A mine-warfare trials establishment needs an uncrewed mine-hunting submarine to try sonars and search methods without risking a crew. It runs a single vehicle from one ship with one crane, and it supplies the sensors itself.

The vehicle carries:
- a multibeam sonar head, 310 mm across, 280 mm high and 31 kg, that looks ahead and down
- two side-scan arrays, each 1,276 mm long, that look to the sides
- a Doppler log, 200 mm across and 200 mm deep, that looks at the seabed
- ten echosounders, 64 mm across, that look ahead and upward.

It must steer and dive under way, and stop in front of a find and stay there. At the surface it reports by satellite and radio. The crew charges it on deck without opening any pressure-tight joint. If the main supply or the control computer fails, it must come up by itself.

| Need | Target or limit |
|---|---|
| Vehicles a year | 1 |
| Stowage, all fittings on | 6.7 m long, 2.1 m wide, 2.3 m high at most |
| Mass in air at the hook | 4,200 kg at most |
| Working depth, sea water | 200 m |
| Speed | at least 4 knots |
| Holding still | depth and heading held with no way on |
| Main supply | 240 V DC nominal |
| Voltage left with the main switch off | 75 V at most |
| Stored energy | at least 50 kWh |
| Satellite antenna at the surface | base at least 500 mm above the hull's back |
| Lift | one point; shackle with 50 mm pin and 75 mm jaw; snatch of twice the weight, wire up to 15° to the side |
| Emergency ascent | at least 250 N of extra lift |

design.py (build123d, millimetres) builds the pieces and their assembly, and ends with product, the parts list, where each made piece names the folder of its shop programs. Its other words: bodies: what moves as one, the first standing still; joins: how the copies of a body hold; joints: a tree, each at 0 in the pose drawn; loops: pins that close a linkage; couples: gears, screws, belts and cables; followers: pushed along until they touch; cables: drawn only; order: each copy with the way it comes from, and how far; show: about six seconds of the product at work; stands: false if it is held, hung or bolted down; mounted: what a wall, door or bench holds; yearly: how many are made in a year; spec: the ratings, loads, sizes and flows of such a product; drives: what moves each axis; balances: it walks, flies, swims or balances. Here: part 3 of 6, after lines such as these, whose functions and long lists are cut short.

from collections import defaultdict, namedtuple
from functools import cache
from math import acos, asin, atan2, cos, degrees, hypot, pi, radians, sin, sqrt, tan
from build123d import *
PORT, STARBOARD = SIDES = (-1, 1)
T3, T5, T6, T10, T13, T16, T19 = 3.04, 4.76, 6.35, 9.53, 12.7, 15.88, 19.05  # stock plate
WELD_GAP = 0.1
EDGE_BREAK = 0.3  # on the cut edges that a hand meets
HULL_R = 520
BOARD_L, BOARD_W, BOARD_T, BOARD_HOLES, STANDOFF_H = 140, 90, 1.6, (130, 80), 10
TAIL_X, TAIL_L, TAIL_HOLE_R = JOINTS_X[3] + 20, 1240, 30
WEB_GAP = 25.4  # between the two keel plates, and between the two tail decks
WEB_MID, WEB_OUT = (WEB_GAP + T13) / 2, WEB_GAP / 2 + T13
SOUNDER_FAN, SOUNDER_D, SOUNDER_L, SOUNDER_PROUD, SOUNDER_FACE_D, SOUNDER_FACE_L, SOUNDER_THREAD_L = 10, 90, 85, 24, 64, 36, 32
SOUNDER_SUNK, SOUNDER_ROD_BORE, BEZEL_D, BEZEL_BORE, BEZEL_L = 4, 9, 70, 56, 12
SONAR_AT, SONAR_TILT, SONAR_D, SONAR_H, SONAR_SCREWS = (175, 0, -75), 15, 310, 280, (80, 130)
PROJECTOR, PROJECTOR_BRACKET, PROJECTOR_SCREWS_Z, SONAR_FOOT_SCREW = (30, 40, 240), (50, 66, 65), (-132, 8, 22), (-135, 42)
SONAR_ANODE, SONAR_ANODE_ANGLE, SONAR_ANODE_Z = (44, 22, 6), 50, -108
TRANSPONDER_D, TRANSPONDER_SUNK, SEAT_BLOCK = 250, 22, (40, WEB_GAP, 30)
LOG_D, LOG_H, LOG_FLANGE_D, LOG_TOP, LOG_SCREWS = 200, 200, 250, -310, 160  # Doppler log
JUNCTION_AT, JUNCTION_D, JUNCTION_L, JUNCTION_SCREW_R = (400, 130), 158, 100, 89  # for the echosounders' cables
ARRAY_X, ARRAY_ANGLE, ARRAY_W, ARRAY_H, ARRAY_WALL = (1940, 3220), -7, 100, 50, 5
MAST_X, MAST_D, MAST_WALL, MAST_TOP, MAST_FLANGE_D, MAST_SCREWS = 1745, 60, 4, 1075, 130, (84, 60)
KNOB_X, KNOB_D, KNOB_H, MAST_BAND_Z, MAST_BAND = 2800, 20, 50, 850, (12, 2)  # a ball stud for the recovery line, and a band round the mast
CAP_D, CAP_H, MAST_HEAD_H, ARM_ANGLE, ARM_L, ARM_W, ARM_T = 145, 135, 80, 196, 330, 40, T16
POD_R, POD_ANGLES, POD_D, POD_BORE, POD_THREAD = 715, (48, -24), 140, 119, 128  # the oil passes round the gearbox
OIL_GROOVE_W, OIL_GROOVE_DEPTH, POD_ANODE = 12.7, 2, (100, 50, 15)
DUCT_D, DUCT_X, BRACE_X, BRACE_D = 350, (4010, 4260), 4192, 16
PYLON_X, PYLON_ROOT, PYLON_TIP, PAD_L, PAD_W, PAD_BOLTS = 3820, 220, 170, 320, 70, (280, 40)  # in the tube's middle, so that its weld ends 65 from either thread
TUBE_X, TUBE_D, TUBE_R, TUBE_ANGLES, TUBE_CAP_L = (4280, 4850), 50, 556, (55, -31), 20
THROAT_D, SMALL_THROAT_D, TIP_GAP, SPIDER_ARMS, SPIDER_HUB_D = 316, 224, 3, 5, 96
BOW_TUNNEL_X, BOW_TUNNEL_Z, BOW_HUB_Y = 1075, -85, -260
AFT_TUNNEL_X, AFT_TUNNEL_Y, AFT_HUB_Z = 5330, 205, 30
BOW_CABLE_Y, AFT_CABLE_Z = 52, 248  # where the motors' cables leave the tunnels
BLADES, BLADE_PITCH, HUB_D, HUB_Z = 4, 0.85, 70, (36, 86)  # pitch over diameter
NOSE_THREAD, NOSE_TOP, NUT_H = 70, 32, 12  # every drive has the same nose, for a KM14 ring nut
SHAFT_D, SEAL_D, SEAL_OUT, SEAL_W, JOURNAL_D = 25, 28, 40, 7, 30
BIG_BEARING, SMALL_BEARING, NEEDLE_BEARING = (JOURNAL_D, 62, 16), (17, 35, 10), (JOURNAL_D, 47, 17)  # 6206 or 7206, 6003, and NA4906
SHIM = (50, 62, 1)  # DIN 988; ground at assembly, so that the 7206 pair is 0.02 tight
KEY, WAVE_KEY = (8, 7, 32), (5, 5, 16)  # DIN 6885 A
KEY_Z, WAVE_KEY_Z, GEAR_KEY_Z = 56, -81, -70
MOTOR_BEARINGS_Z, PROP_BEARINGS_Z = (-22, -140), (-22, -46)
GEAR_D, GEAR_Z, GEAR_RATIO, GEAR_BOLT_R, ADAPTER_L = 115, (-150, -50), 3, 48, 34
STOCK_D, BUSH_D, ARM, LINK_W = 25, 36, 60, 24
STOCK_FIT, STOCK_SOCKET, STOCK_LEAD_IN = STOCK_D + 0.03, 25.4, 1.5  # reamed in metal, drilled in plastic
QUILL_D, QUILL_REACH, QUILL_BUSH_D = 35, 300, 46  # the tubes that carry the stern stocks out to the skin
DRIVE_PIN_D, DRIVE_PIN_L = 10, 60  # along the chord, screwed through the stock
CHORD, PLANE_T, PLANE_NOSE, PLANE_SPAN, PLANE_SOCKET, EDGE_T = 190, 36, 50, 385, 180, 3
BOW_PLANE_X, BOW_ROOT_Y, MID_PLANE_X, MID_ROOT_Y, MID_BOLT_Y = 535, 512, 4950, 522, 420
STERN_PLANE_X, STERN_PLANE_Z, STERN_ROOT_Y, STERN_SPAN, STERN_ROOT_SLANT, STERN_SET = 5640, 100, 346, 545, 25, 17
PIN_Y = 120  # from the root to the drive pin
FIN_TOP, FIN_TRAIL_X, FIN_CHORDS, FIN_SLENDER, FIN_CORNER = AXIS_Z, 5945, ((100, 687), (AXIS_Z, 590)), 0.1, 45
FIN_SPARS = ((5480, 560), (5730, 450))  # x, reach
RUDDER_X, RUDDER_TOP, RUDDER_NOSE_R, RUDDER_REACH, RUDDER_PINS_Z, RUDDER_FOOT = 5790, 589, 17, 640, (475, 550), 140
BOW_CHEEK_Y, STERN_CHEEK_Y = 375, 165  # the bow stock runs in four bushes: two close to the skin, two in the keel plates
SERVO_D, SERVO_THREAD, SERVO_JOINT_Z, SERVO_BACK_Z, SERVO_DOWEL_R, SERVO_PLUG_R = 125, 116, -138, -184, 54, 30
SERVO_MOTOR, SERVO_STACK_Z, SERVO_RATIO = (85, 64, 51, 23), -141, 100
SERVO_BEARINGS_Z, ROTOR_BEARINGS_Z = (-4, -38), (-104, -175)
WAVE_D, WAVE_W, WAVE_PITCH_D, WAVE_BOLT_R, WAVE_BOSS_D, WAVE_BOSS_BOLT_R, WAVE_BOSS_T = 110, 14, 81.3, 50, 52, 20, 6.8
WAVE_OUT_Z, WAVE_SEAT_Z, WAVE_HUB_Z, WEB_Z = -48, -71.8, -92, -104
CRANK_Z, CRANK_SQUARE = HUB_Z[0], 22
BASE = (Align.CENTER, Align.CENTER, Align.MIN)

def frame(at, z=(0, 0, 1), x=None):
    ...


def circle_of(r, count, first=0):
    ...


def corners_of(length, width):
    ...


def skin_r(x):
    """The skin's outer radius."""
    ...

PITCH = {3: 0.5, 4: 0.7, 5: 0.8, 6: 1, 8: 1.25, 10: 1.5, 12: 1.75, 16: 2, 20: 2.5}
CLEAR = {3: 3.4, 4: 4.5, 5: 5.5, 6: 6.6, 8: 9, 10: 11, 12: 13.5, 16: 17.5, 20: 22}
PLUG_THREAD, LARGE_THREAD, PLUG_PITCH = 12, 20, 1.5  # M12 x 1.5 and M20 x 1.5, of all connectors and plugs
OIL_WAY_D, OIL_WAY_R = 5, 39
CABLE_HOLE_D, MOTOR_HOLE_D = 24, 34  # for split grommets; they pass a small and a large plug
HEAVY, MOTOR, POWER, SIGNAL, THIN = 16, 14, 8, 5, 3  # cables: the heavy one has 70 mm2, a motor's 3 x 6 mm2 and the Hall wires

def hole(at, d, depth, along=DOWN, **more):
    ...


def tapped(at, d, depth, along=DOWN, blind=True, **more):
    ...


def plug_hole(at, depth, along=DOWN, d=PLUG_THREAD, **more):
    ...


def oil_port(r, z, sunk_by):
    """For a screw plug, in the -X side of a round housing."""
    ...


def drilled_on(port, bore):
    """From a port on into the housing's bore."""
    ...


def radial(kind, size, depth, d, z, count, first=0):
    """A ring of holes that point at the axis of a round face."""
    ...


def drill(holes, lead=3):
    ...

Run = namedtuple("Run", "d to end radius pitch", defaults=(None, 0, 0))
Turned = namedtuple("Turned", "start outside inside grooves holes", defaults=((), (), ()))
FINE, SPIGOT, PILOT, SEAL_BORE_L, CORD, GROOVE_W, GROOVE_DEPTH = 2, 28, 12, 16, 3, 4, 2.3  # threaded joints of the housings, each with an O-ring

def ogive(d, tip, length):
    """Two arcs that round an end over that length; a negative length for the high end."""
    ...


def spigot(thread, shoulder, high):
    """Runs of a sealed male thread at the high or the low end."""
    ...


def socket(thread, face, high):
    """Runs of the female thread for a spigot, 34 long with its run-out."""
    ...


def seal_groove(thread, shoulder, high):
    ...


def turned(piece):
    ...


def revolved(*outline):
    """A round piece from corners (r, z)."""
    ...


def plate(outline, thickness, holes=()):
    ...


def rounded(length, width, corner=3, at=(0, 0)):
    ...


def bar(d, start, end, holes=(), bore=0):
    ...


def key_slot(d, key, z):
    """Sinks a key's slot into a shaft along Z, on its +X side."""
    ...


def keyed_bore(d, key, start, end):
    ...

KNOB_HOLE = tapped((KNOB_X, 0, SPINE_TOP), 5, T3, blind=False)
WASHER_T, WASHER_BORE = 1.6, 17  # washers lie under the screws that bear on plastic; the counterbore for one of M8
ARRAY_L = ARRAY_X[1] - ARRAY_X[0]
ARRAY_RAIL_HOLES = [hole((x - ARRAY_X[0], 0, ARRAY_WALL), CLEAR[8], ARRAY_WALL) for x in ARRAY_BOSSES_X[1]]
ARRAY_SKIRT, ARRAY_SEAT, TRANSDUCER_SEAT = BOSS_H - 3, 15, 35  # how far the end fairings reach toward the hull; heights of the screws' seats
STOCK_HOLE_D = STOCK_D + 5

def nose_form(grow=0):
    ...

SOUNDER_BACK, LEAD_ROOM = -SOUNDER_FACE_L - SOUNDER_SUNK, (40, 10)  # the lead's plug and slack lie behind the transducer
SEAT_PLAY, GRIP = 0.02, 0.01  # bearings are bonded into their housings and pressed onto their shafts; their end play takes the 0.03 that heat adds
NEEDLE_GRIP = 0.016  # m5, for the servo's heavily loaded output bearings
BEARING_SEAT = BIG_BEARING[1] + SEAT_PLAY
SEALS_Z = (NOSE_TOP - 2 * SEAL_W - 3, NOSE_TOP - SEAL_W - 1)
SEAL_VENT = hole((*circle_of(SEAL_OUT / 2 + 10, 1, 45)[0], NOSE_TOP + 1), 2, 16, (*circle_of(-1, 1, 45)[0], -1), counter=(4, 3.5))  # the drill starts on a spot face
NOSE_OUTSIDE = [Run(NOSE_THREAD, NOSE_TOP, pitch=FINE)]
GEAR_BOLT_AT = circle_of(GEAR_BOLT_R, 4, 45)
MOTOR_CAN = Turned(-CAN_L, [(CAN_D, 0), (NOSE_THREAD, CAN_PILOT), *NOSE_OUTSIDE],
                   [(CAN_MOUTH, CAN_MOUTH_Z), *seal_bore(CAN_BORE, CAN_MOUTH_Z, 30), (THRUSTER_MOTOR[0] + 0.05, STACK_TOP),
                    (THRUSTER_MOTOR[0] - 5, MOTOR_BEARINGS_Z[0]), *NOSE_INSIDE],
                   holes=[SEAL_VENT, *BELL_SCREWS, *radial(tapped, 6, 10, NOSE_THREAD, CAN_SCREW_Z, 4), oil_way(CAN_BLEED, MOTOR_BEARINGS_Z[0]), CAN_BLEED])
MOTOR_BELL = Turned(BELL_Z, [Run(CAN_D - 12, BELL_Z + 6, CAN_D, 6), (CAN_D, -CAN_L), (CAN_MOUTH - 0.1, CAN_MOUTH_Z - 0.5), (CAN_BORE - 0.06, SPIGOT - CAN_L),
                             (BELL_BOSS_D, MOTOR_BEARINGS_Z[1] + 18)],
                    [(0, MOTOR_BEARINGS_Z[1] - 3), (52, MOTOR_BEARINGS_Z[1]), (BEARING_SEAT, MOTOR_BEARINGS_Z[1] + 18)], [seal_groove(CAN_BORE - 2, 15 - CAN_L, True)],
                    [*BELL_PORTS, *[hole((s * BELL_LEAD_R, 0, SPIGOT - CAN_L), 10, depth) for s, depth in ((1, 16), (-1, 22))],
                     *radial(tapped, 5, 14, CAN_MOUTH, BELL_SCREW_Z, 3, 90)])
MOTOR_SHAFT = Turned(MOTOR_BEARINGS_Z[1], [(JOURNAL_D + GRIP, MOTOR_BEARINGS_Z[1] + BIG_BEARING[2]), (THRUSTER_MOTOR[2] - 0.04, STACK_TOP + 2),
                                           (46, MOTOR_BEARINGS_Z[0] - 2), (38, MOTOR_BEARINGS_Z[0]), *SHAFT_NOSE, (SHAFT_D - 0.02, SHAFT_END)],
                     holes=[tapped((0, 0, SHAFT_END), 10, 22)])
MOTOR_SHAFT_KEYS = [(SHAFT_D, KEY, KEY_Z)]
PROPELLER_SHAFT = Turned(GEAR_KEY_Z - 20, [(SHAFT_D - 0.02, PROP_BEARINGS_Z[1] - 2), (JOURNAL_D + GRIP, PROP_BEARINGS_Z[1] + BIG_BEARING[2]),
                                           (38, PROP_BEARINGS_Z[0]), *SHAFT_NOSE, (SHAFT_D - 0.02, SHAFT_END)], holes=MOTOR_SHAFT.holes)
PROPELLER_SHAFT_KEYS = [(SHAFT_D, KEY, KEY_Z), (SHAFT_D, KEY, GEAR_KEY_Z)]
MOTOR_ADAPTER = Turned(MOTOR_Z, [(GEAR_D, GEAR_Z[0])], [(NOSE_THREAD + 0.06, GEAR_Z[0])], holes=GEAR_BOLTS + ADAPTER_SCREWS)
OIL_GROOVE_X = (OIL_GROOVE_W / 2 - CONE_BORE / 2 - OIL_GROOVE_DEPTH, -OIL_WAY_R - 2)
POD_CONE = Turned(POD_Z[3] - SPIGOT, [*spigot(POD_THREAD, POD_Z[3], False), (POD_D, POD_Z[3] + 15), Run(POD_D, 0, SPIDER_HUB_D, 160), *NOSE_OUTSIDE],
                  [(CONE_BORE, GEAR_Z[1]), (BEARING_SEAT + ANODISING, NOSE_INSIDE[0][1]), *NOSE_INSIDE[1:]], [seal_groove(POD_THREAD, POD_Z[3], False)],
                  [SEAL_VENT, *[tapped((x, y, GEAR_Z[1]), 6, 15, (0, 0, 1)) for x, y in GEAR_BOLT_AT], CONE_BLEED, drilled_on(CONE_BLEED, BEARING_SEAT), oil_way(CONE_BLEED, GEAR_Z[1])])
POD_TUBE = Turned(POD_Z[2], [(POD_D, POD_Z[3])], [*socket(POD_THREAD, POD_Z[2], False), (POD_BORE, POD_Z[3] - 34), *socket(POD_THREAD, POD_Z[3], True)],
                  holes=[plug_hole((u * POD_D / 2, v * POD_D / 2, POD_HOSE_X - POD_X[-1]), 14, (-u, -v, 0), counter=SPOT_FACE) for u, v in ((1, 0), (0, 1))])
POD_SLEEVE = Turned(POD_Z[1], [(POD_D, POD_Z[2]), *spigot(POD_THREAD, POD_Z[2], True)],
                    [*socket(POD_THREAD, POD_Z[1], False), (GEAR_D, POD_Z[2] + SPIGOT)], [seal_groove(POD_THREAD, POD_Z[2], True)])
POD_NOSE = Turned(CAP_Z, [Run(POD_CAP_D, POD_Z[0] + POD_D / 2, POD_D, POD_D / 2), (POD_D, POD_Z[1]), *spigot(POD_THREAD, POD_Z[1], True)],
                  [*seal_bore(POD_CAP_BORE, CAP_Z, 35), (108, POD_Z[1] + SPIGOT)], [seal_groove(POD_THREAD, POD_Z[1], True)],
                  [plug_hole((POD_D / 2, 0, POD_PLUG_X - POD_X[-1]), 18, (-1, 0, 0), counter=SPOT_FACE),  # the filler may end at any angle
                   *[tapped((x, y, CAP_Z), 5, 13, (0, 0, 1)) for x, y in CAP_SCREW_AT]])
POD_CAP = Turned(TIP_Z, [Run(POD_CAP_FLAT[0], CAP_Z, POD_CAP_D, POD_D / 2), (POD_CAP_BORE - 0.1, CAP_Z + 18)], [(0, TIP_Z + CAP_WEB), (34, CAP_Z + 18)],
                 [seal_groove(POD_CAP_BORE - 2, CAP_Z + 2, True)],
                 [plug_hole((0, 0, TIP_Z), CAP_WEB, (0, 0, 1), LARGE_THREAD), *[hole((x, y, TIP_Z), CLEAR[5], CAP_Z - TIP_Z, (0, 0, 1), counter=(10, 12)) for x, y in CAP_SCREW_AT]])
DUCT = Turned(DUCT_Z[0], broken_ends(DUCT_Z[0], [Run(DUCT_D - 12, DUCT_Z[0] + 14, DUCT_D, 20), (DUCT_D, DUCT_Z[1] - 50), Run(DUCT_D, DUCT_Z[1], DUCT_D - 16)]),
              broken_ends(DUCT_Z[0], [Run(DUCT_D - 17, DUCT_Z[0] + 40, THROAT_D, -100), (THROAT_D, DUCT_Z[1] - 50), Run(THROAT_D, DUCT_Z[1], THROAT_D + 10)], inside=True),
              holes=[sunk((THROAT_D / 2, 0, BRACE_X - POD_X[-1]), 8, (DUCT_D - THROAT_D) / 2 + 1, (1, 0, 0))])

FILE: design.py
SPINNER = Turned(HUB_Z[1], ogive(HUB_D, HUB_Z[1] + 65, -65), holes=[hole((0, 0, HUB_Z[1] + 65), CLEAR[10], 65, counter=(18, 35))])
BRACE_L = 2 * POD_R * sin(radians(POD_ANGLES[0] - POD_ANGLES[1]) / 2) - DUCT_D
BRACE_HOLES = [tapped((0, 0, s * BRACE_L / 2), 8, 22, (0, 0, -s)) for s in SIDES]
PYLON_H = POD_R - POD_D / 2 - HULL_R - T19 - T13
PYLON_HOLES = [tapped((0, PYLON_H / 2, T19), 8, T19, blind=False)]  # for the pod's anode, whose seat is left bare


def keyed_shaft(piece, keys):
    with BuildPart() as shaft:
        add(turned(piece))
        for d, key, z in keys:
            key_slot(d, key, z)
    return shaft.part


@cache
def make_motor_can():
    return turned(MOTOR_CAN)


@cache
def make_motor_bell():
    return turned(MOTOR_BELL)


@cache
def make_motor_shaft():
    return keyed_shaft(MOTOR_SHAFT, MOTOR_SHAFT_KEYS)


@cache
def make_propeller_shaft():
    return keyed_shaft(PROPELLER_SHAFT, PROPELLER_SHAFT_KEYS)


@cache
def make_motor_adapter():
    return turned(MOTOR_ADAPTER)


@cache
def make_pod_cone():
    wall, inner = OIL_GROOVE_X
    with BuildPart() as cone:
        add(turned(POD_CONE))
        drill([hole((wall, 0, POD_CONE.start), OIL_GROOVE_W, GEAR_Z[1] - POD_CONE.start, (0, 0, 1))])
        with BuildSketch(Plane.XY.offset(GEAR_Z[1])):
            SlotCenterPoint(((wall + inner) / 2, 0), (inner, 0), OIL_GROOVE_W)
        extrude(amount=OIL_GROOVE_DEPTH, mode=Mode.SUBTRACT)
    return cone.part


@cache
def make_pod_tube():
    return turned(POD_TUBE)


@cache
def make_pod_sleeve():
    return turned(POD_SLEEVE)


@cache
def make_pod_nose():
    return turned(POD_NOSE)


@cache
def make_pod_cap():
    return turned(POD_CAP)


@cache
def make_duct():
    return turned(DUCT)


@cache
def make_spinner():
    return turned(SPINNER)


@cache
def make_brace():
    return bar(BRACE_D, -BRACE_L / 2, BRACE_L / 2, BRACE_HOLES)


@cache
def make_pylon():
    with BuildSketch() as outline:
        Polygon((-PYLON_ROOT / 2, 0), (PYLON_ROOT / 2, 0), (PYLON_TIP / 2, PYLON_H), (-PYLON_TIP / 2, PYLON_H), align=None)
    return plate(outline.sketch, T19, PYLON_HOLES)


@cache
def make_pylon_foot():
    with BuildSketch() as outline:
        RectangleRounded(PAD_L, PAD_W, 12)
        with GridLocations(*PAD_BOLTS, 2, 2):
            Circle(CLEAR[12] / 2, mode=Mode.SUBTRACT)
    return plate(outline.sketch, T13)


def spider(throat):
    with BuildSketch() as outline:
        Circle(SPIDER_HUB_D / 2)
        with PolarLocations(0, SPIDER_ARMS, 180):
            Rectangle(throat, 12, align=(Align.MIN, Align.CENTER))
        Circle(throat / 2 - WELD_GAP, mode=Mode.INTERSECT)
        Circle(NOSE_THREAD / 2 + 0.2, mode=Mode.SUBTRACT)
    return plate(outline.sketch, T19)


@cache
def make_spider():
    return spider(THROAT_D)


@cache
def make_small_spider():
    return spider(SMALL_THROAT_D)


def tunnel_reach(bow, u, v):
    """How far a tunnel runs from the middle plane, at a point of its wall: to the skin's outside."""
    return sqrt(HULL_R**2 - (BOW_TUNNEL_Z + v) ** 2) if bow else sqrt(skin_r(AFT_TUNNEL_X + u) ** 2 - (AFT_TUNNEL_Y + v) ** 2)


def tunnel_holes(bow):
    """For the motor's cable, whichever way round the tunnel stands."""
    v, z = (THROAT_D / 2 + T3, BOW_CABLE_Y) if bow else (-SMALL_THROAT_D / 2 - T3, AFT_CABLE_Z)
    return [hole((0, v, s * z), MOTOR_HOLE_D, T3 + 2, (0, -v, 0)) for s in SIDES]


def tunnel(bow):
    """Along Z; the seam lies on +X."""
    r = (THROAT_D if bow else SMALL_THROAT_D) / 2
    land = (r - 2, 0), (r + T3 + 2, 0)
    chamfers = [((wall + out, EDGE_BREAK + 1), (wall - out, EDGE_BREAK - 1)) for wall, out in ((r, -1), (r + T3, 1))]
    with BuildPart() as tube:
        rim = lambda radius, drop, s: Edge.make_spline([Vector(u * radius, v * radius, s * (tunnel_reach(bow, u * (r + T3 / 2), v * (r + T3 / 2)) - drop)) for u, v in circle_of(1, 36)], periodic=True)
        Cylinder(r + T3, 2 * HULL_R + 20)
        Cylinder(r, 2 * HULL_R + 20, mode=Mode.SUBTRACT)
        for s in SIDES:
            for a, b in (land, *chamfers):
                end = Face.make_surface_from_curves(rim(*a, s), rim(*b, s))
                add(Solid.extrude(end, (0, 0, s * 400)), mode=Mode.SUBTRACT)
        drill(tunnel_holes(bow))
    return tube.part


@cache
def make_bow_tunnel():
    return tunnel(True)


@cache
def make_aft_tunnel():
    return tunnel(False)


BLADE_ROWS = ((0.0, 0.115, 9), (0.35, 0.23, 6.5), (0.7, 0.33, 5), (1.0, 0.38, 4))  # way out from the hub, width over diameter, thickness
BLADE_EDGE, BLADE_MID, HUB_DRAFT = 3, sum(HUB_Z) / 2, 0.02


def blade_sections(d, hand):
    """Each section's distance from the axis, half width, slope and thickness."""
    rows = []
    for out, width, thickness in BLADE_ROWS:
        r = HUB_D / 2 - 10 + out * (d / 2 - HUB_D / 2 + 13)
        rows.append((r, width * d / 2, hand * BLADE_PITCH * d / (2 * pi * max(r, HUB_D / 2)), thickness))
    return rows


def blade(d, hand):
    with BuildPart() as part:
        for r, half, slope, thickness in blade_sections(d, hand):
            with BuildSketch(Plane.YZ.offset(r)):
                with BuildLine():
                    for s in SIDES:
                        edge, belly = (BLADE_MID + s * t / 2 * hypot(1, slope) for t in (BLADE_EDGE, thickness))
                        Spline((-half, edge - slope * half), (0, belly), (half, edge + slope * half))
                        Line(*[(s * half, BLADE_MID + s * slope * half + t * BLADE_EDGE / 2 * hypot(1, slope)) for t in SIDES])
                make_face()
        loft()
        Cylinder(d / 2, 2 * HUB_Z[1], align=BASE, mode=Mode.INTERSECT)
    return part.part


def propeller(d, hand):
    with BuildPart() as screw:
        with Locations((0, 0, HUB_Z[0])):
            Cone(HUB_D / 2 + HUB_DRAFT * (HUB_Z[1] - HUB_Z[0]), HUB_D / 2, HUB_Z[1] - HUB_Z[0], align=BASE)
        with PolarLocations(0, BLADES, 45):
            add(blade(d, hand))
        keyed_bore(SHAFT_D, KEY, *HUB_Z)
    return screw.part


PROPELLER_D, SMALL_PROPELLER_D = THROAT_D - 2 * TIP_GAP, SMALL_THROAT_D - 2 * TIP_GAP


@cache
def make_right_propeller():
    return propeller(PROPELLER_D, 1)


@cache
def make_left_propeller():
    return propeller(PROPELLER_D, -1)


@cache
def make_small_propeller():
    return propeller(SMALL_PROPELLER_D, 1)


# ---------------------------------------------------------------- servos and linkages

WAVE_BOLT_AT, WAVE_BOSS_BOLT_AT = circle_of(WAVE_BOLT_R, 6, 30), circle_of(WAVE_BOSS_BOLT_R, 8)
WAVE_BACK_Z, CRANK_END = WAVE_SEAT_Z - WAVE_W, CRANK_Z + T19 - 0.5
SERVO_STACK_TOP, ENCODER_Z = SERVO_STACK_Z + SERVO_MOTOR[3], (-161, -153)
SMALL_SEAT, NEEDLE_TOP = SMALL_BEARING[1] + SEAT_PLAY, SERVO_BEARINGS_Z[0] + NEEDLE_BEARING[2]

# Oil is pumped in at the compensator's valve until it runs clear from these two ports; with them shut, 60 ml more charge the compensator. Cold and depth take 20 at most.
SERVO_BLEEDS = [oil_port(SERVO_D / 2, z, 3) for z in (-50, -13)]  # for the gear's room, and for that between the bearings
GEAR_CASE = Turned(SERVO_JOINT_Z, [(SERVO_D, 0), *NOSE_OUTSIDE],
                   [*socket(SERVO_THREAD, SERVO_JOINT_Z, False), (WAVE_D + 0.04, WAVE_SEAT_Z), (86, SERVO_BEARINGS_Z[1]), (BEARING_SEAT, SERVO_BEARINGS_Z[1] + BIG_BEARING[2]),
                    (52, SERVO_BEARINGS_Z[0]), (NEEDLE_BEARING[1] + SEAT_PLAY, NEEDLE_TOP), (37, SEALS_Z[0]), (SEAL_OUT, NOSE_TOP)],
                   holes=[tapped((x, y, WAVE_SEAT_Z), 5, 12, (0, 0, 1)) for x, y in WAVE_BOLT_AT] + [hole((SERVO_DOWEL_R, 0, 0), 6, 10, reamed=True), SEAL_VENT]
                   + [*SERVO_BLEEDS, drilled_on(SERVO_BLEEDS[1], 52)])
SERVO_MOTOR_CASE = Turned(SERVO_BACK_Z, [Run(SERVO_D - 20, SERVO_BACK_Z + 10, SERVO_D, 10), (SERVO_D, SERVO_JOINT_Z), *spigot(SERVO_THREAD, SERVO_JOINT_Z, True)],
                          [(0, ROTOR_BEARINGS_Z[1] - 2), (29, ROTOR_BEARINGS_Z[1]), (SMALL_SEAT, ROTOR_BEARINGS_Z[1] + SMALL_BEARING[2]),
                           (SERVO_MOTOR[0] - 5, SERVO_STACK_Z), (SERVO_MOTOR[0] + 0.05, SERVO_JOINT_Z + SPIGOT)],
                          [seal_groove(SERVO_THREAD, SERVO_JOINT_Z, True)], [plug_hole((s * SERVO_PLUG_R, 0, SERVO_BACK_Z), 19, (0, 0, 1)) for s in (1, -1)])  # cable, oil
SERVO_WEB = Turned(WEB_Z, [(WAVE_D, WAVE_BACK_Z)], [(SMALL_SEAT, WEB_Z + SMALL_BEARING[2]), (33, WEB_Z + SMALL_BEARING[2] + 1.5), (84, WAVE_BACK_Z)],
                   holes=[hole((x, y, WEB_Z), CLEAR[5], WAVE_BACK_Z - WEB_Z, (0, 0, 1)) for x, y in WAVE_BOLT_AT]
                   + [hole((s * OIL_WAY_R, 0, WEB_Z), OIL_WAY_D, SMALL_BEARING[2] + 2, (0, 0, 1)) for s in SIDES])
OUTPUT_SHAFT = Turned(WAVE_OUT_Z - 4, [(25.98, WAVE_OUT_Z), (WAVE_BOSS_D, WAVE_OUT_Z + 1.2), (WAVE_BOSS_D + 4, SERVO_BEARINGS_Z[1] - 1), (34, SERVO_BEARINGS_Z[1]),
                                       (JOURNAL_D + NEEDLE_GRIP, NEEDLE_TOP + 1), (SEAL_D, CRANK_END)],
                      holes=[tapped((x, y, WAVE_OUT_Z), 8, 10, (0, 0, 1), blind=False) for x, y in WAVE_BOSS_BOLT_AT] + [tapped((0, 0, CRANK_END), 10, 22)])
OUTPUT_SQUARE = CRANK_SQUARE - 0.04
ROTOR_SHAFT = Turned(ROTOR_BEARINGS_Z[1], [(SMALL_BEARING[0] + GRIP, ROTOR_BEARINGS_Z[1] + SMALL_BEARING[2]), (19.96, ENCODER_Z[1]), (24, SERVO_STACK_Z - 2),
                                           (SERVO_MOTOR[2] - 0.04, SERVO_STACK_TOP + 2), (56, SERVO_STACK_TOP + 5), (21, WEB_Z),
                                           (SMALL_BEARING[0] + GRIP, WAVE_HUB_Z), (13.96, WAVE_SEAT_Z)])
ROTOR_SHAFT_KEYS = [(14, WAVE_KEY, WAVE_KEY_Z)]
BUSH_TOP, BARB, BARB_L = CRANK_Z - T13 - 0.5, 0.9, 5  # it is driven in until its barb springs out behind the plate
BUSH, QUILL_BUSH = (Turned(-T13 - BARB_L, [Run(d - 1, -T13 - 1.2, d + BARB), (d + BARB, 0), (d + 10, BUSH_TOP)], [(d - 5, 3 - T13), (shaft + 0.25, BUSH_TOP)],
                           [(d - 0.1, -T13 - 0.2, 0)]) for shaft, d in ((STOCK_D, BUSH_D), (QUILL_D, QUILL_BUSH_D)))
QUILL_HOLES = [hole((QUILL_D / 2, 0, 0), 8.2, QUILL_D + 1, (-1, 0, 0), counter=(16, 1.5))]  # at its middle, where the stock bends least
LEVER_HUB_D = 50
ARM_PIN = [tapped((0, ARM, T19), 8, T19, blind=False)]
LEVER_HOLES = ARM_PIN + [hole((0, 0, T19), STOCK_FIT, T19, reamed=True)]
LINK_EYES, RUDDER_LINK_EYES = (0, STERN_PLANE_Z, 2 * STERN_PLANE_Z), (0, RUDDER_X - AFT_TUNNEL_X)
LEVER_BOLT = [hole((LEVER_HUB_D / 2, 0, T19 / 2), 8.2, LEVER_HUB_D / 2, (-1, 0, 0)), tapped((-LEVER_HUB_D / 2, 0, T19 / 2), 8, LEVER_HUB_D / 2 - 8, (1, 0, 0), blind=False)]


@cache
def make_gear_case():
    return turned(GEAR_CASE)


@cache
def make_servo_motor_case():
    return turned(SERVO_MOTOR_CASE)


@cache
def make_servo_web():
    return turned(SERVO_WEB)


@cache
def make_output_shaft():
    with BuildPart() as shaft:
        add(turned(OUTPUT_SHAFT))
        with BuildSketch(Plane.XY.offset(CRANK_Z)):
            Circle(SEAL_D)
            Rectangle(OUTPUT_SQUARE, OUTPUT_SQUARE, mode=Mode.SUBTRACT)
        extrude(amount=T19, mode=Mode.SUBTRACT)
    return shaft.part

@cache
def make_rotor_shaft():
    return keyed_shaft(ROTOR_SHAFT, ROTOR_SHAFT_KEYS)


@cache
def make_bush():
    return turned(BUSH)


@cache
def make_quill_bush():
    return turned(QUILL_BUSH)


@cache
def make_quill():
    """With 650 N on each plane it bears 85 MPa at its bushes, and the stock 125 where it leaves the tube."""
    return bar(QUILL_D, -QUILL_REACH, QUILL_REACH, QUILL_HOLES, STOCK_SOCKET)


def arm_outline():
    """A lever or crank; its arm points along +Y."""
    with BuildSketch() as outline:
        RectangleRounded(LEVER_HUB_D, LEVER_HUB_D, 16)
        SlotCenterPoint((0, ARM / 2), (0, 0), LINK_W + 2)
    return outline.sketch


@cache
def make_lever():
    return plate(arm_outline(), T19, LEVER_HOLES + LEVER_BOLT)


@cache
def make_quill_lever():
    with BuildSketch() as outline:
        add(arm_outline())
        Circle(QUILL_D / 2 + WELD_GAP, mode=Mode.SUBTRACT)
    return plate(outline.sketch, T19, ARM_PIN)


@cache
def make_crank():
    with BuildPart() as crank:
        extrude(arm_outline(), T19)
        drill(ARM_PIN)
        Box(CRANK_SQUARE, CRANK_SQUARE, T19, align=BASE, mode=Mode.SUBTRACT)
    return crank.part


def link_holes(eyes):
    return [hole((x, 0, T10), 10.1, T10, reamed=True) for x in eyes]


def link(eyes):
    with BuildSketch() as outline:
        SlotCenterPoint((eyes[-1] / 2, 0), (0, 0), LINK_W)
    return plate(outline.sketch, T10, link_holes(eyes))


@cache
def make_plane_link():
    return link(LINK_EYES)


@cache
def make_rudder_link():
    return link(RUDDER_LINK_EYES)



def foil(chord, thickness, count=24):
    """Points (x from the nose, half thickness) of a symmetrical NACA section with a blunt trailing edge."""
    shape = lambda u: 5 * (0.2969 * sqrt(u) - 0.126 * u - 0.3516 * u**2 + 0.2843 * u**3 - 0.1036 * u**4)
    return [(u * chord, shape(u) * (thickness - EDGE_T / 3) + u * EDGE_T / 2) for u in ((1 - cos(pi * k / count)) / 2 for k in range(count + 1))]


def plane_foil(y=0, count=24):
    return [(x - PLANE_NOSE, z) for x, z in foil(CHORD, PLANE_T, count)]


def fin_foil(y, count=24):
    (low, long_), (high, short) = FIN_CHORDS
    chord = long_ + (short - long_) * (y - low) / (high - low)
    return [(FIN_TRAIL_X + (x - long_) * chord / long_, z * chord / long_) for x, z in foil(long_, long_ * FIN_SLENDER, count)]


def rudder_foil(y=0, count=24):
    chord, r = FIN_TRAIL_X - RUDDER_X, RUDDER_NOSE_R
    leave = pi - acos(r / hypot(chord, EDGE_T / 2)) - atan2(EDGE_T / 2, chord)
    return [(-r * cos(leave * k / count), r * sin(leave * k / count)) for k in range(count + 1)] + [(chord, EDGE_T / 2)]


def foil_section(points, y, straight=False):
    with BuildSketch(Plane.XZ.offset(-y)) as section_:
        with BuildLine():
            curved = points[:-1] if straight else points
            nose_ = Spline(*[(x, -z) for x, z in curved[:0:-1]], *curved)
            tail = [points[-1], (points[-1][0], -points[-1][1])] if straight else []
            Polyline(nose_ @ 1, *tail, nose_ @ 0)
        make_face()
    return section_.sketch


def foil_body(shape, span, plan, holes, straight=False):
    """Chord along X, span along Y; the plan trims it."""
    with BuildPart() as body:
        loft([foil_section(shape(y), y, straight) for y in span], ruled=True)
        extrude(plan, 50, both=True, mode=Mode.INTERSECT)
        drill(holes)
    return body.part


def plane_plan(span, slant):
    lead, trail = 0.2 - PLANE_NOSE, CHORD - PLANE_NOSE + 2  # a narrow land on the nose starts the drive pin's drill
    with BuildSketch() as plan:
        Polygon(*[(x, -x * tan(radians(slant))) for x in (lead, trail)], (trail, span), (lead, span), align=None)
        fillet(plan.vertices().group_by(Axis.Y)[-1], 22)
    return plan.sketch


def pin_hole(x, y, thickness):
    return hole((x, y, thickness / 2), 8, thickness + 2, reamed=True)


PLANE_PINS, RUDDER_PINS = [(-DRIVE_PIN_L / 2, PIN_Y)], [(1 - RUDDER_NOSE_R, z) for z in RUDDER_PINS_Z]  # where each drive pin's head lies


def drive_holes(nose, pins):
    """From the leading edge."""
    return [hole((-nose, y, 0), DRIVE_PIN_D + 0.2, nose + x + DRIVE_PIN_L + 1, (1, 0, 0)) for x, y in pins]


def plane_holes(span):
    return [hole((0, -7, 0), STOCK_SOCKET, PLANE_SOCKET + 7, (0, 1, 0)), *drive_holes(PLANE_NOSE, PLANE_PINS), tapped((0, span, 0), 8, 20, (0, -1, 0))]


PLANE_REACH, STERN_REACH = (-5, PLANE_SPAN + 5), (-75, STERN_SPAN + 5)


@cache
def make_plane():
    return foil_body(plane_foil, PLANE_REACH, plane_plan(PLANE_SPAN, 0), plane_holes(PLANE_SPAN))


@cache
def make_stern_plane():
    return foil_body(plane_foil, STERN_REACH, plane_plan(STERN_SPAN, STERN_ROOT_SLANT), plane_holes(STERN_SPAN))


@cache
def make_root_stub():
    """Fills the gap between a bow plane and the nose; in the hull's coordinates, on the starboard side."""
    with BuildPart() as stub:
        with Locations((BOW_PLANE_X, 0, 0)):
            add(extrude(foil_section(plane_foil(), BOW_ROOT_Y - 2), 80, dir=(0, -1, 0), mode=Mode.PRIVATE))
        add(nose_form(0.1), rotation=(90, 0, 0), mode=Mode.SUBTRACT)
        drill([hole((BOW_PLANE_X, BOW_ROOT_Y, 0), STOCK_HOLE_D, 80, (0, -1, 0))])
    return stub.part


FIN_NOTCH_X, FIN_REACH = RUDDER_X - RUDDER_NOSE_R - 4, (FIN_CHORDS[0][0], FIN_TOP + 5)
RUDDER_SPAN = (RUDDER_FOOT - 5, RUDDER_TOP + 5)


def fin_plan():
    lead = lambda y: (fin_foil(y)[0][0] - 2, y)
    with BuildSketch() as plan:
        Polygon(lead(FIN_CHORDS[0][0]), (FIN_NOTCH_X, FIN_CHORDS[0][0]), (FIN_NOTCH_X, RUDDER_TOP + 3), (FIN_TRAIL_X + 2, RUDDER_TOP + 3),
                (FIN_TRAIL_X + 2, FIN_TOP), lead(FIN_TOP), align=None)
        tips = plan.vertices().group_by(Axis.Y)[-1].sort_by(Axis.X)
        fillet(tips[0], FIN_CORNER)
        fillet(plan.vertices().filter_by(lambda v: v.X > FIN_NOTCH_X - 1 and v.Y > RUDDER_TOP and (v.X < RUDDER_X or v.Y > FIN_TOP - 1)), 10)
        with Locations((TAIL_X, 0)):
            Ellipse(TAIL_L + 1.5, HULL_R + 1.5, mode=Mode.SUBTRACT)
    return plan.sketch


def fin_holes():
    sockets = [hole((x, skin_r(x) - 8, 0), STOCK_SOCKET, reach - skin_r(x) + 18, (0, 1, 0)) for x, reach in FIN_SPARS]
    pins = [pin_hole(x, reach - 40, 62) for x, reach in FIN_SPARS]
    return sockets + pins + [hole((RUDDER_X, RUDDER_TOP, 0), STOCK_D + 1, RUDDER_REACH - RUDDER_TOP + 10, (0, 1, 0))]


@cache
def make_fin():
    return foil_body(fin_foil, FIN_REACH, fin_plan(), fin_holes())


def rudder_plan():
    lead, trail = -RUDDER_NOSE_R - 2, FIN_TRAIL_X - RUDDER_X + 2
    with BuildSketch() as plan:
        Polygon((lead, RUDDER_FOOT), (trail, RUDDER_FOOT), (trail, RUDDER_TOP), (lead, RUDDER_TOP), align=None)
        chamfer(plan.vertices().group_by(Axis.Y)[-1].sort_by(Axis.X)[0], 7)
        with Locations((TAIL_X - RUDDER_X, 0)):
            Ellipse(TAIL_L + 8, HULL_R + 8, mode=Mode.SUBTRACT)
    return plan.sketch


RUDDER_ROOT = skin_r(RUDDER_X)
RUDDER_HOLES = [hole((0, RUDDER_ROOT, 0), STOCK_SOCKET, (RUDDER_TOP - RUDDER_ROOT) / 2 + 10, (0, 1, 0)),
                hole((0, RUDDER_TOP, 0), STOCK_SOCKET, (RUDDER_TOP - RUDDER_ROOT) / 2 + 10, (0, -1, 0)), *drive_holes(RUDDER_NOSE_R, RUDDER_PINS)]


@cache
def make_rudder():
    return foil_body(rudder_foil, RUDDER_SPAN, rudder_plan(), RUDDER_HOLES, straight=True)


def cross_hole(z, d, angle=90, **more):
    """Across a stock that lies along Z, from the side at that angle to X."""
    out = Vector(cos(radians(angle)), sin(radians(angle)), 0)
    return hole(out * (STOCK_D / 2) + Vector(0, 0, z), d, STOCK_D + 1, -out, **more)


def pin_threads(*places, tilt=0):
    return [cross_hole(s * z, DRIVE_PIN_D, 180 - tilt, pitch=PITCH[DRIVE_PIN_D]) for z in places for s in SIDES]


Stock = namedtuple("Stock", "reach holes")
BOW_STOCK = Stock(BOW_ROOT_Y + PLANE_SOCKET - 10, [*pin_threads(BOW_ROOT_Y + PIN_Y), cross_hole(BOW_CHEEK_Y + CRANK_Z + T19 / 2, 8.2, 0)])
STERN_STOCK = Stock(STERN_ROOT_Y + PLANE_SOCKET - 10, [*pin_threads(STERN_ROOT_Y + PIN_Y, tilt=STERN_SET), cross_hole(0, 8, pitch=PITCH[8])])
RUDDER_STOCK = Stock(RUDDER_REACH, [*pin_threads(*RUDDER_PINS_Z), cross_hole(WEB_GAP / 2 + CRANK_Z + T19 / 2, 8.2, 0)])
MID_SPAR = Stock(MID_ROOT_Y + PLANE_SOCKET - 10, pin_threads(MID_ROOT_Y + PIN_Y) + [cross_hole(s * MID_BOLT_Y, 8.2) for s in SIDES])
FORE_SPAR, AFT_SPAR = (Stock(reach, [cross_hole(s * (reach - 40), 8, reamed=True) for s in SIDES]) for _, reach in FIN_SPARS)


def stock(piece):
    with BuildPart() as rod:
        Cylinder(STOCK_D / 2, 2 * piece.reach)
        chamfer(rod.edges().filter_by(GeomType.CIRCLE), STOCK_LEAD_IN)
        drill(piece.holes)
    return rod.part


@cache
def make_bow_stock():
    """With 460 N on each plane it bears 93 MPa at its outer bushes, and moves 0.9 at the stubs' ends, where it has 2.5."""
    return stock(BOW_STOCK)


@cache
def make_stern_stock():
    return stock(STERN_STOCK)


@cache
def make_rudder_stock():
    return stock(RUDDER_STOCK)


@cache
def make_mid_spar():
    return stock(MID_SPAR)


@cache
def make_fore_spar():
    return stock(FORE_SPAR)


@cache
def make_aft_spar():
    return stock(AFT_SPAR)


# ---------------------------------------------------------------- bought parts

CAP_HEADS, HEXAGONS = {5: 8.5, 6: 10, 8: 13, 10: 16, 12: 18, 20: 30}, {8: (13, 6.8), 12: (18, 10.8), 16: (24, 14.8), 20: (30, 18)}
PLUG_L, PLUG_STEM, STEM, STEM_L = 45, T19, 16, 34  # a connector with its plug, and its thread; the thread of a top fitting
LARGE_PLUG_D, LARGE_PLUG_L, ELBOW_OUTLET, LEAD_PLUG_THREAD = 30, 55, (40, 0, 22), 11
SMALL_COMPENSATOR = (56, 80)


def shank(d, length):
    return [(0, -length), (d / 2 - 0.6, -length), (d / 2, 0.6 - length)]


def socket_screw(outline, key, top, depth):
    with BuildPart() as screw:
        add(revolved(*outline, (0, top)))
        with BuildSketch(Plane.XY.offset(top)):
            RegularPolygon(key / 2, 6, major_radius=False)
        extrude(amount=-depth, mode=Mode.SUBTRACT)
    return screw.part


@cache
def make_cap_screw(d, length):
    r = CAP_HEADS[d] / 2
    return socket_screw([*shank(d, length), (d / 2, 0), (r, 0), (r, 0.9 * d), (r - d / 12, d)], round(0.8 * d), d, 0.55 * d)


@cache
def make_sunk_screw(d, length):
    return socket_screw([*shank(d, length), (d / 2, -0.62 * d), (1.12 * d, 0)], round(0.63 * d), 0, 0.44 * d)


@cache
def make_button_screw(d, length):
    r = {3: 2.8, 4: 3.8, 6: 5.25}[d]
    top = 0.8 * d if d == 3 else 0.55 * d
    return socket_screw([*shank(d, length), (d / 2, 0), (r, 0), (r, 0.15 * top), (0.9 * r, 0.4 * top), (0.45 * r, top)], 0.6 * d, top, 0.35 * d)


@cache
def make_set_screw(d, length):
    return socket_screw([*shank(d, length), (d / 2, 0)], d / 2, 0, 0.65 * d)


@cache
def make_shoulder_screw():
    return socket_screw([*shank(8, 13), (4, 0), (5, 0), (5, 10), (8, 10), (8, 17)], 5, 17, 4.2)


@cache
def make_screw_plug():
    return socket_screw([*shank(PLUG_THREAD, 12), (PLUG_THREAD / 2, 0), (8.5, 0), (8.5, 3)], 6, 3, 7)


def hexagon(across_flats, height, bore=0, stud=None):
    with BuildPart() as part:
        with BuildSketch():
            RegularPolygon(across_flats / 2, 6, major_radius=False)
        extrude(amount=height)
        if stud:
            add(revolved(*shank(*stud), (stud[0] / 2, 0), (0, 0)))
        if bore:
            drill([hole((0, 0, height), bore, 0.6 * height if stud else height)])
    return part.part


@cache
def make_hexagon_bolt(d, length):
    return hexagon(HEXAGONS[d][0], 0.625 * d, stud=(d, length))


@cache
def make_nut(d):
    return hexagon(*HEXAGONS[d], bore=d)


@cache
def make_standoff():
    return hexagon(5.5, STANDOFF_H, 3, (3, 6))


@cache
def make_rod(length):
    return revolved(*shank(16, length), (8, 0), (0, 0))


@cache
def make_hollow_rod(length):
    return revolved((SOUNDER_ROD_BORE / 2, -length), *shank(16, length)[1:], (8, 0), (SOUNDER_ROD_BORE / 2, 0))


@cache
def make_thin_nut():
    return hexagon(HEXAGONS[16][0], 8, bore=16)


@cache
def make_shim():
    return bar(SHIM[1], 0, SHIM[2], bore=SHIM[0])


@cache
def make_dowel(d, length):
    return revolved((0, 0), (0.4 * d, 0), (d / 2, 0.1 * d), (d / 2, length - 0.1 * d), (0.4 * d, length), (0, length))


@cache
def make_washer(bore, d, thickness=WASHER_T):
    return bar(d, 0, thickness, bore=bore)


COLLARS, COLLAR_W = {STOCK_D: 40, QUILL_D: 56}, 16  # DIN 705 A, bore and outside


def collar_holes(bore):
    return [tapped((COLLARS[bore] / 2, 0, COLLAR_W / 2), 8, (COLLARS[bore] - bore) / 2 + 1.5, (-1, 0, 0), blind=False)]


@cache
def make_collar(bore):
    return bar(COLLARS[bore], 0, COLLAR_W, collar_holes(bore), bore + 0.04)


@cache
def make_ring_nut():
    with BuildPart() as nut:
        add(bar(92, 0, NUT_H, bore=NOSE_THREAD))
        with PolarLocations(46, 4):
            Box(7, 8, NUT_H, align=BASE, mode=Mode.SUBTRACT)
    return nut.part


@cache
def make_key(key):
    """On the floor of its slot, with its height along X."""
    with BuildPart() as part:
        with BuildSketch(Plane.YZ):
            SlotOverall(key[2], key[0], rotation=90)
        extrude(amount=key[1])
    return part.part


@cache
def make_o_ring(bore, cord=CORD):
    with BuildPart() as ring:
        Torus((bore + cord) / 2, cord / 2)
    return ring.part


@cache
def make_grommet(wall, d=CABLE_HOLE_D, bore=POWER):
    """In a wall that lies under z = 0; its lower lip has a lead-in."""
    r, low = d / 2, -wall - 0.2
    return revolved((bore / 2, low - 3), (r - 0.5, low - 3), (r + 1.5, low - 0.6), (r + 1.5, low), (r, low), (r, 0), (r + 2.5, 0), (r + 2.5, 2), (bore / 2, 2))


@cache
def make_shaft_seal():
    r, out = SEAL_D / 2, SEAL_OUT / 2
    return revolved((r + 1.5, 0), (out, 0), (out, SEAL_W), (out - 1.6, SEAL_W), (out - 1.6, 2), (r + 2.1, 2), (r + 2.1, SEAL_W - 0.4), (r + 1.6, SEAL_W - 0.4), (r, 5))


def race_d(bearing):
    return bearing[0] + 0.32 * (bearing[1] - bearing[0])


@cache
def make_inner_ring(bearing):
    return bar(race_d(bearing), 0, bearing[2], bore=bearing[0])


@cache
def make_outer_ring(bearing):
    return bar(bearing[1], 0, bearing[2], bore=race_d(bearing) + 0.4)


@cache
def make_stator(motor):
    out, gap, stack = motor[0] / 2, motor[1] / 2, motor[3]
    end = [(out, 0), (out - 3, 0), (out - 3, 5.5), (gap + 1.5, 5.5), (gap + 1.5, 0), (gap, 0)]  # round an end winding
    return revolved(*[(r, stack + z) for r, z in end], *[(r, -z) for r, z in end[::-1]])


@cache
def make_rotor(motor):
    return bar(motor[1] - 1.2, -2, motor[3] + 2, bore=motor[2])


@cache
def make_gearbox_case():
    (low, high), pilot = GEAR_Z, PROP_BEARINGS_Z[1] - SHIM[2]
    with BuildPart() as case:
        add(revolved((20, low), (GEAR_D / 2, low), (GEAR_D / 2, high), (31, high), (31, pilot), (24, pilot), (24, high),
                     (20, high), (20, high - 4), (38, high - 4), (38, low + 4), (20, low + 4)))
        drill([hole((x, y, high), CLEAR[6], high - low) for x, y in GEAR_BOLT_AT])
    return case.part


def gearbox_hub(*outline):
    with BuildPart() as hub:
        add(revolved((0, outline[0][1]), *outline, (0, outline[-1][1])))
        keyed_bore(SHAFT_D, KEY, *GEAR_Z)
    return hub.part


@cache
def make_gearbox_sun():
    low = GEAR_Z[0]
    return gearbox_hub((19.8, low + 2), (19.8, low + 4.1), (24, low + 4.1), (24, -96))


@cache
def make_gearbox_carrier():
    high = GEAR_Z[1]
    return gearbox_hub((19.8, high - 1), (19.8, high - 4.1), (37.8, high - 4.1), (37.8, -125), (24.2, -125), (24.2, -95.9))


@cache
def make_circular_spline():
    return bar(WAVE_D, WAVE_BACK_Z, WAVE_SEAT_Z, [hole((x, y, WAVE_SEAT_Z), CLEAR[5], WAVE_W) for x, y in circle_of(WAVE_BOLT_R, 12)], WAVE_PITCH_D + 0.2)


@cache
def make_flexspline():
    r, boss, low = WAVE_PITCH_D / 2 - 0.3, WAVE_BOSS_D / 2, WAVE_OUT_Z - WAVE_BOSS_T
    with BuildPart() as cup:
        add(revolved((13, WAVE_OUT_Z), (13, low), (boss, low), (boss, WAVE_OUT_Z - 1.5), (r - 4.5, WAVE_OUT_Z - 1.5), (r - 1.5, WAVE_OUT_Z - 4.5), (r - 1.5, WAVE_BACK_Z),
                     (r, WAVE_BACK_Z), (r, WAVE_OUT_Z - 4), (r - 4, WAVE_OUT_Z - 0.5), (boss, WAVE_OUT_Z - 0.5), (boss, WAVE_OUT_Z)))
        drill([hole((x, y, WAVE_OUT_Z), CLEAR[8], WAVE_BOSS_T) for x, y in WAVE_BOSS_BOLT_AT])
    return cup.part


@cache
def make_wave_generator():
    with BuildPart() as plug:
        add(revolved((0, WAVE_HUB_Z), (15.7, WAVE_HUB_Z), (15.7, WAVE_BACK_Z + 0.3), (38.6, WAVE_BACK_Z + 0.3), (38.6, WAVE_SEAT_Z), (0, WAVE_SEAT_Z)))
        keyed_bore(14, WAVE_KEY, WAVE_HUB_Z, WAVE_SEAT_Z)
    return plug.part


@cache
def make_encoder_ring():
    return bar(44, *ENCODER_Z, bore=20)


@cache
def make_encoder_reader():
    return bar(46, ROTOR_BEARINGS_Z[1] + SMALL_BEARING[2], ENCODER_Z[0] - 0.5, bore=37)


def fitting(d, stem, *outline):
    """A round fitting that stands on z = 0, on a threaded stem."""
    return revolved(*shank(d, stem), (d / 2, 0), *outline, (0, outline[-1][1]))


@cache
def make_connector():
    return fitting(PLUG_THREAD, PLUG_STEM, (10, 0), (10, 8), (8, 8), (8, 12), (10, 12), (10, 34), (6, PLUG_L))


@cache
def make_large_connector():
    r = LARGE_PLUG_D / 2
    return fitting(LARGE_THREAD, PLUG_STEM, (r, 0), (r, 8), (r - 2, 8), (r - 2, 12), (r, 12), (r, 42), (r - 6, LARGE_PLUG_L))


@cache
def make_elbow_connector():
    r, (reach, _, high) = LARGE_PLUG_D / 2, ELBOW_OUTLET
    with BuildPart() as elbow:
        add(fitting(LARGE_THREAD, PLUG_STEM, (r, 0), (r, high + 12), (r - 3, high + 15)))
        with Locations(frame((0, 0, high), (1, 0, 0))):
            Cylinder(MOTOR / 2 + 3, reach, align=BASE)
    return elbow.part


@cache
def make_lead_plug():
    r, bore = LARGE_PLUG_D / 2, LARGE_THREAD / 2
    return revolved((bore, 0), (r, 0), (r, PLUG_L - 12), (r - 6, PLUG_L), (0, PLUG_L), (0, LEAD_PLUG_THREAD), (bore, LEAD_PLUG_THREAD))


@cache
def make_depth_sensor():
    with BuildPart() as sensor:
        add(fitting(PLUG_THREAD, PLUG_STEM, (11, 0), (11, PLUG_L - 3), (8, PLUG_L)))
        drill([hole((0, 0, PLUG_L), 6, 8)])  # the sea reaches its diaphragm here
    return sensor.part


@cache
def make_purge_valve():
    return fitting(LARGE_THREAD, PLUG_STEM, (15, 0), (15, 10), (11, 10), (11, 16), (13, 16), (13, 38), (11, 40))


@cache
def make_hose_fitting():
    return fitting(PLUG_THREAD, 12, (9, 0), (9, 8), (6, 8), (6, 22))


@cache
def make_small_compensator():
    """Its filling valve stands on its end."""
    r, length = SMALL_COMPENSATOR[0] / 2, SMALL_COMPENSATOR[1]
    return fitting(PLUG_THREAD, 12, (9, 0), (9, 6), (r, 8), (r, length - 10), (r - 2, length - 8), (6, length - 8), (6, length))


@cache
def make_relief_valve():
    return fitting(PLUG_THREAD, 12, (10, 0), (10, 20), (8, 22))


def domed(d, h, corner, stem=STEM, stem_l=STEM_L):
    with BuildPart() as part:
        Cylinder(d / 2, h, align=BASE)
        fillet(part.edges().group_by(Axis.Z)[-1], corner)
        add(fitting(stem, stem_l, (stem / 2, 1)))
    return part.part


@cache
def make_ball_stud():
    with BuildPart() as stud:
        add(fitting(KNOB_HOLE.d, 8, (6, 0), (6, 3), (4, 5), (4, KNOB_H - KNOB_D / 2)))
        with Locations((0, 0, KNOB_H - KNOB_D / 2)):
            Sphere(KNOB_D / 2)
    return stud.part


@cache
def make_mast_band():
    return bar(MAST_D + 2 * MAST_BAND[1], 0, MAST_BAND[0], bore=MAST_D)


@cache
def make_antenna():
    return domed(CAP_D, CAP_H, 40, stem_l=22)


@cache
def make_whip():
    return fitting(8, ARM_T, (8, 0), (8, 30), (5, 40), (5, 200), (3, 204))


@cache
def make_strobe():
    with BuildPart() as strobe:
        with Locations((0, 0, 30)):
            Cylinder(28, 116, rotation=(0, 90, 0))
        fillet(strobe.edges().filter_by(GeomType.CIRCLE), 16)
        add(fitting(8, ARM_T, (12, 0), (12, 10)))
    return strobe.part


@cache
def make_transponder():
    return fitting(STEM, SEAT_BLOCK[2], (TRANSPONDER_D / 2, 0), (TRANSPONDER_D / 2, 30), (TRANSPONDER_D / 2 - 12, 42), (70, 50), (36, 50), (36, 100), (26, 110))


@cache
def make_key_plug():
    return domed(70, 70, 8)


@cache
def make_aerial_base():
    return fitting(STEM, STEM_L, (35, 0), (35, 10), (16, 16), (16, 70), (12, 76))


@cache
def make_beacon():
    return domed(110, 85, 45)


@cache
def make_modem():
    with BuildPart() as modem:
        add(fitting(STEM, STEM_L, (60, 0), (60, 22)))
        with Locations((-27, 0, 22), (27, 0, 22)):
            Cylinder(23, 70, align=BASE)
        fillet(modem.edges().group_by(Axis.Z)[-1], 8)
    return modem.part


@cache
def make_stern_buffer():
    return domed(56, 65, 14, stem_l=SEAT_BLOCK[2] - 2)


@cache
def make_tip_buffer():
    return domed(24, 8, 6, 8, 16)


@cache
def make_anode():
    return plate(rounded(120, 100, 14), 24, [hole((0, 0, 24), CLEAR[8], 24, counter=(18, 24 - ARRAY_SEAT))])


POD_ANODE_HOLE = hole((0, 0, POD_ANODE[2]), CLEAR[8], POD_ANODE[2], counter=(18, 8))


@cache
def make_pod_anode():
    return plate(rounded(*POD_ANODE[:2], 20), POD_ANODE[2], [POD_ANODE_HOLE])


@cache
def make_tow_eye():
    with BuildPart() as eye:
        add(fitting(STEM, 27, (17.5, 0), (17.5, 8), (12, 12)))
        with Locations((0, 0, 31)):
            Torus(24.5, 6.5, rotation=(90, 0, 0))
    return eye.part


@cache
def make_echosounder():
    r, face = SOUNDER_FACE_D / 2, BEZEL_BORE / 2 - 0.3
    return revolved((0, SOUNDER_BACK), (r, SOUNDER_BACK), (r, -BEZEL_L), (face, -BEZEL_L), (face, -SOUNDER_SUNK - 1), (face - 1, -SOUNDER_SUNK), (0, -SOUNDER_SUNK))


SONAR_HOLES = [tapped((x, y, 0), 8, 16, blind=False) for x, y in corners_of(*SONAR_SCREWS)]
PROJECTOR_HOLES = [tapped((4 - SONAR_D / 2 - PROJECTOR[0], s * (PROJECTOR[1] / 2 - 5), z), 4, 8, (1, 0, 0)) for s in SIDES for z in PROJECTOR_SCREWS_Z]
SONAR_ANODE_HOLES = [radial(tapped, 6, 9, SONAR_D, SONAR_ANODE_Z, 1, 180 + s * SONAR_ANODE_ANGLE)[0] for s in SIDES]
SONAR_FOOT_HOLES = [tapped((SONAR_FOOT_SCREW[0], s * SONAR_FOOT_SCREW[1], -SONAR_H), 6, 14, (0, 0, 1)) for s in SIDES]


@cache
def make_sonar_anode():
    return plate(rounded(*SONAR_ANODE[:2]), SONAR_ANODE[2], [hole((0, 0, SONAR_ANODE[2]), CLEAR[6], SONAR_ANODE[2])])


@cache
def make_forward_sonar():
    r = SONAR_D / 2
    with BuildPart() as sonar:
        add(revolved((0, 0), (0, -SONAR_H), (r - 8, -SONAR_H), (r, 8 - SONAR_H), (r, -235), (r - 2, -233), (r - 2, -142), (r, -140), (r, -40), (r - 25, 0)))
        with Locations((-r + 4, 0, -140)):
            Box(*PROJECTOR, align=(Align.MAX, Align.CENTER, Align.MIN))
        with Locations((-r - 11, 0, -30)):
            Box(*PROJECTOR_BRACKET, align=(Align.MIN, Align.CENTER, Align.MIN))
        drill(SONAR_HOLES + PROJECTOR_HOLES + SONAR_ANODE_HOLES + SONAR_FOOT_HOLES)
    return sonar.part


LOG_FLANGE_T, JUNCTION_FLANGE_T = 10, 8


@cache
def make_doppler_log():
    with BuildPart() as log:
        add(revolved((0, 0), (0, 20 - LOG_H), (20, 20 - LOG_H), (LOG_D / 2, -LOG_H), (LOG_D / 2, -LOG_FLANGE_T), (LOG_FLANGE_D / 2, -LOG_FLANGE_T), (LOG_FLANGE_D / 2, 0)))
        drill([hole((x, y, 0), CLEAR[8], LOG_FLANGE_T) for x, y in corners_of(LOG_SCREWS, LOG_SCREWS)])
    return log.part


@cache
def make_junction_box():
    with BuildPart() as box:
        add(bar(JUNCTION_D, -JUNCTION_L / 2, JUNCTION_L / 2))
        add(bar(2 * JUNCTION_SCREW_R + 18, WEB_OUT, WEB_OUT + JUNCTION_FLANGE_T))
        drill([hole((0, s * JUNCTION_SCREW_R, WEB_OUT + JUNCTION_FLANGE_T), CLEAR[6], JUNCTION_FLANGE_T) for s in SIDES])
    return box.part


@cache
def make_flank_array():
    with BuildPart() as array:
        with Locations((2, 0, ARRAY_WALL)):
            Box(ARRAY_L - 4, ARRAY_W - 2 * ARRAY_WALL - 1, ARRAY_H - ARRAY_WALL + 1, align=(Align.MIN, Align.CENTER, Align.MIN))
        drill([hole((h.at.X, 0, ARRAY_H + 1), CLEAR[8], ARRAY_H, counter=(15, ARRAY_H + 1 - TRANSDUCER_SEAT)) for h in ARRAY_RAIL_HOLES])
    return array.part


@cache
def make_compensator():
    with BuildPart() as tube:
        Cylinder(TUBE_D / 2, TUBE_X[1] - TUBE_X[0], align=BASE)
        fillet(tube.edges().group_by(Axis.Z)[-1], 12)
    return tube.part
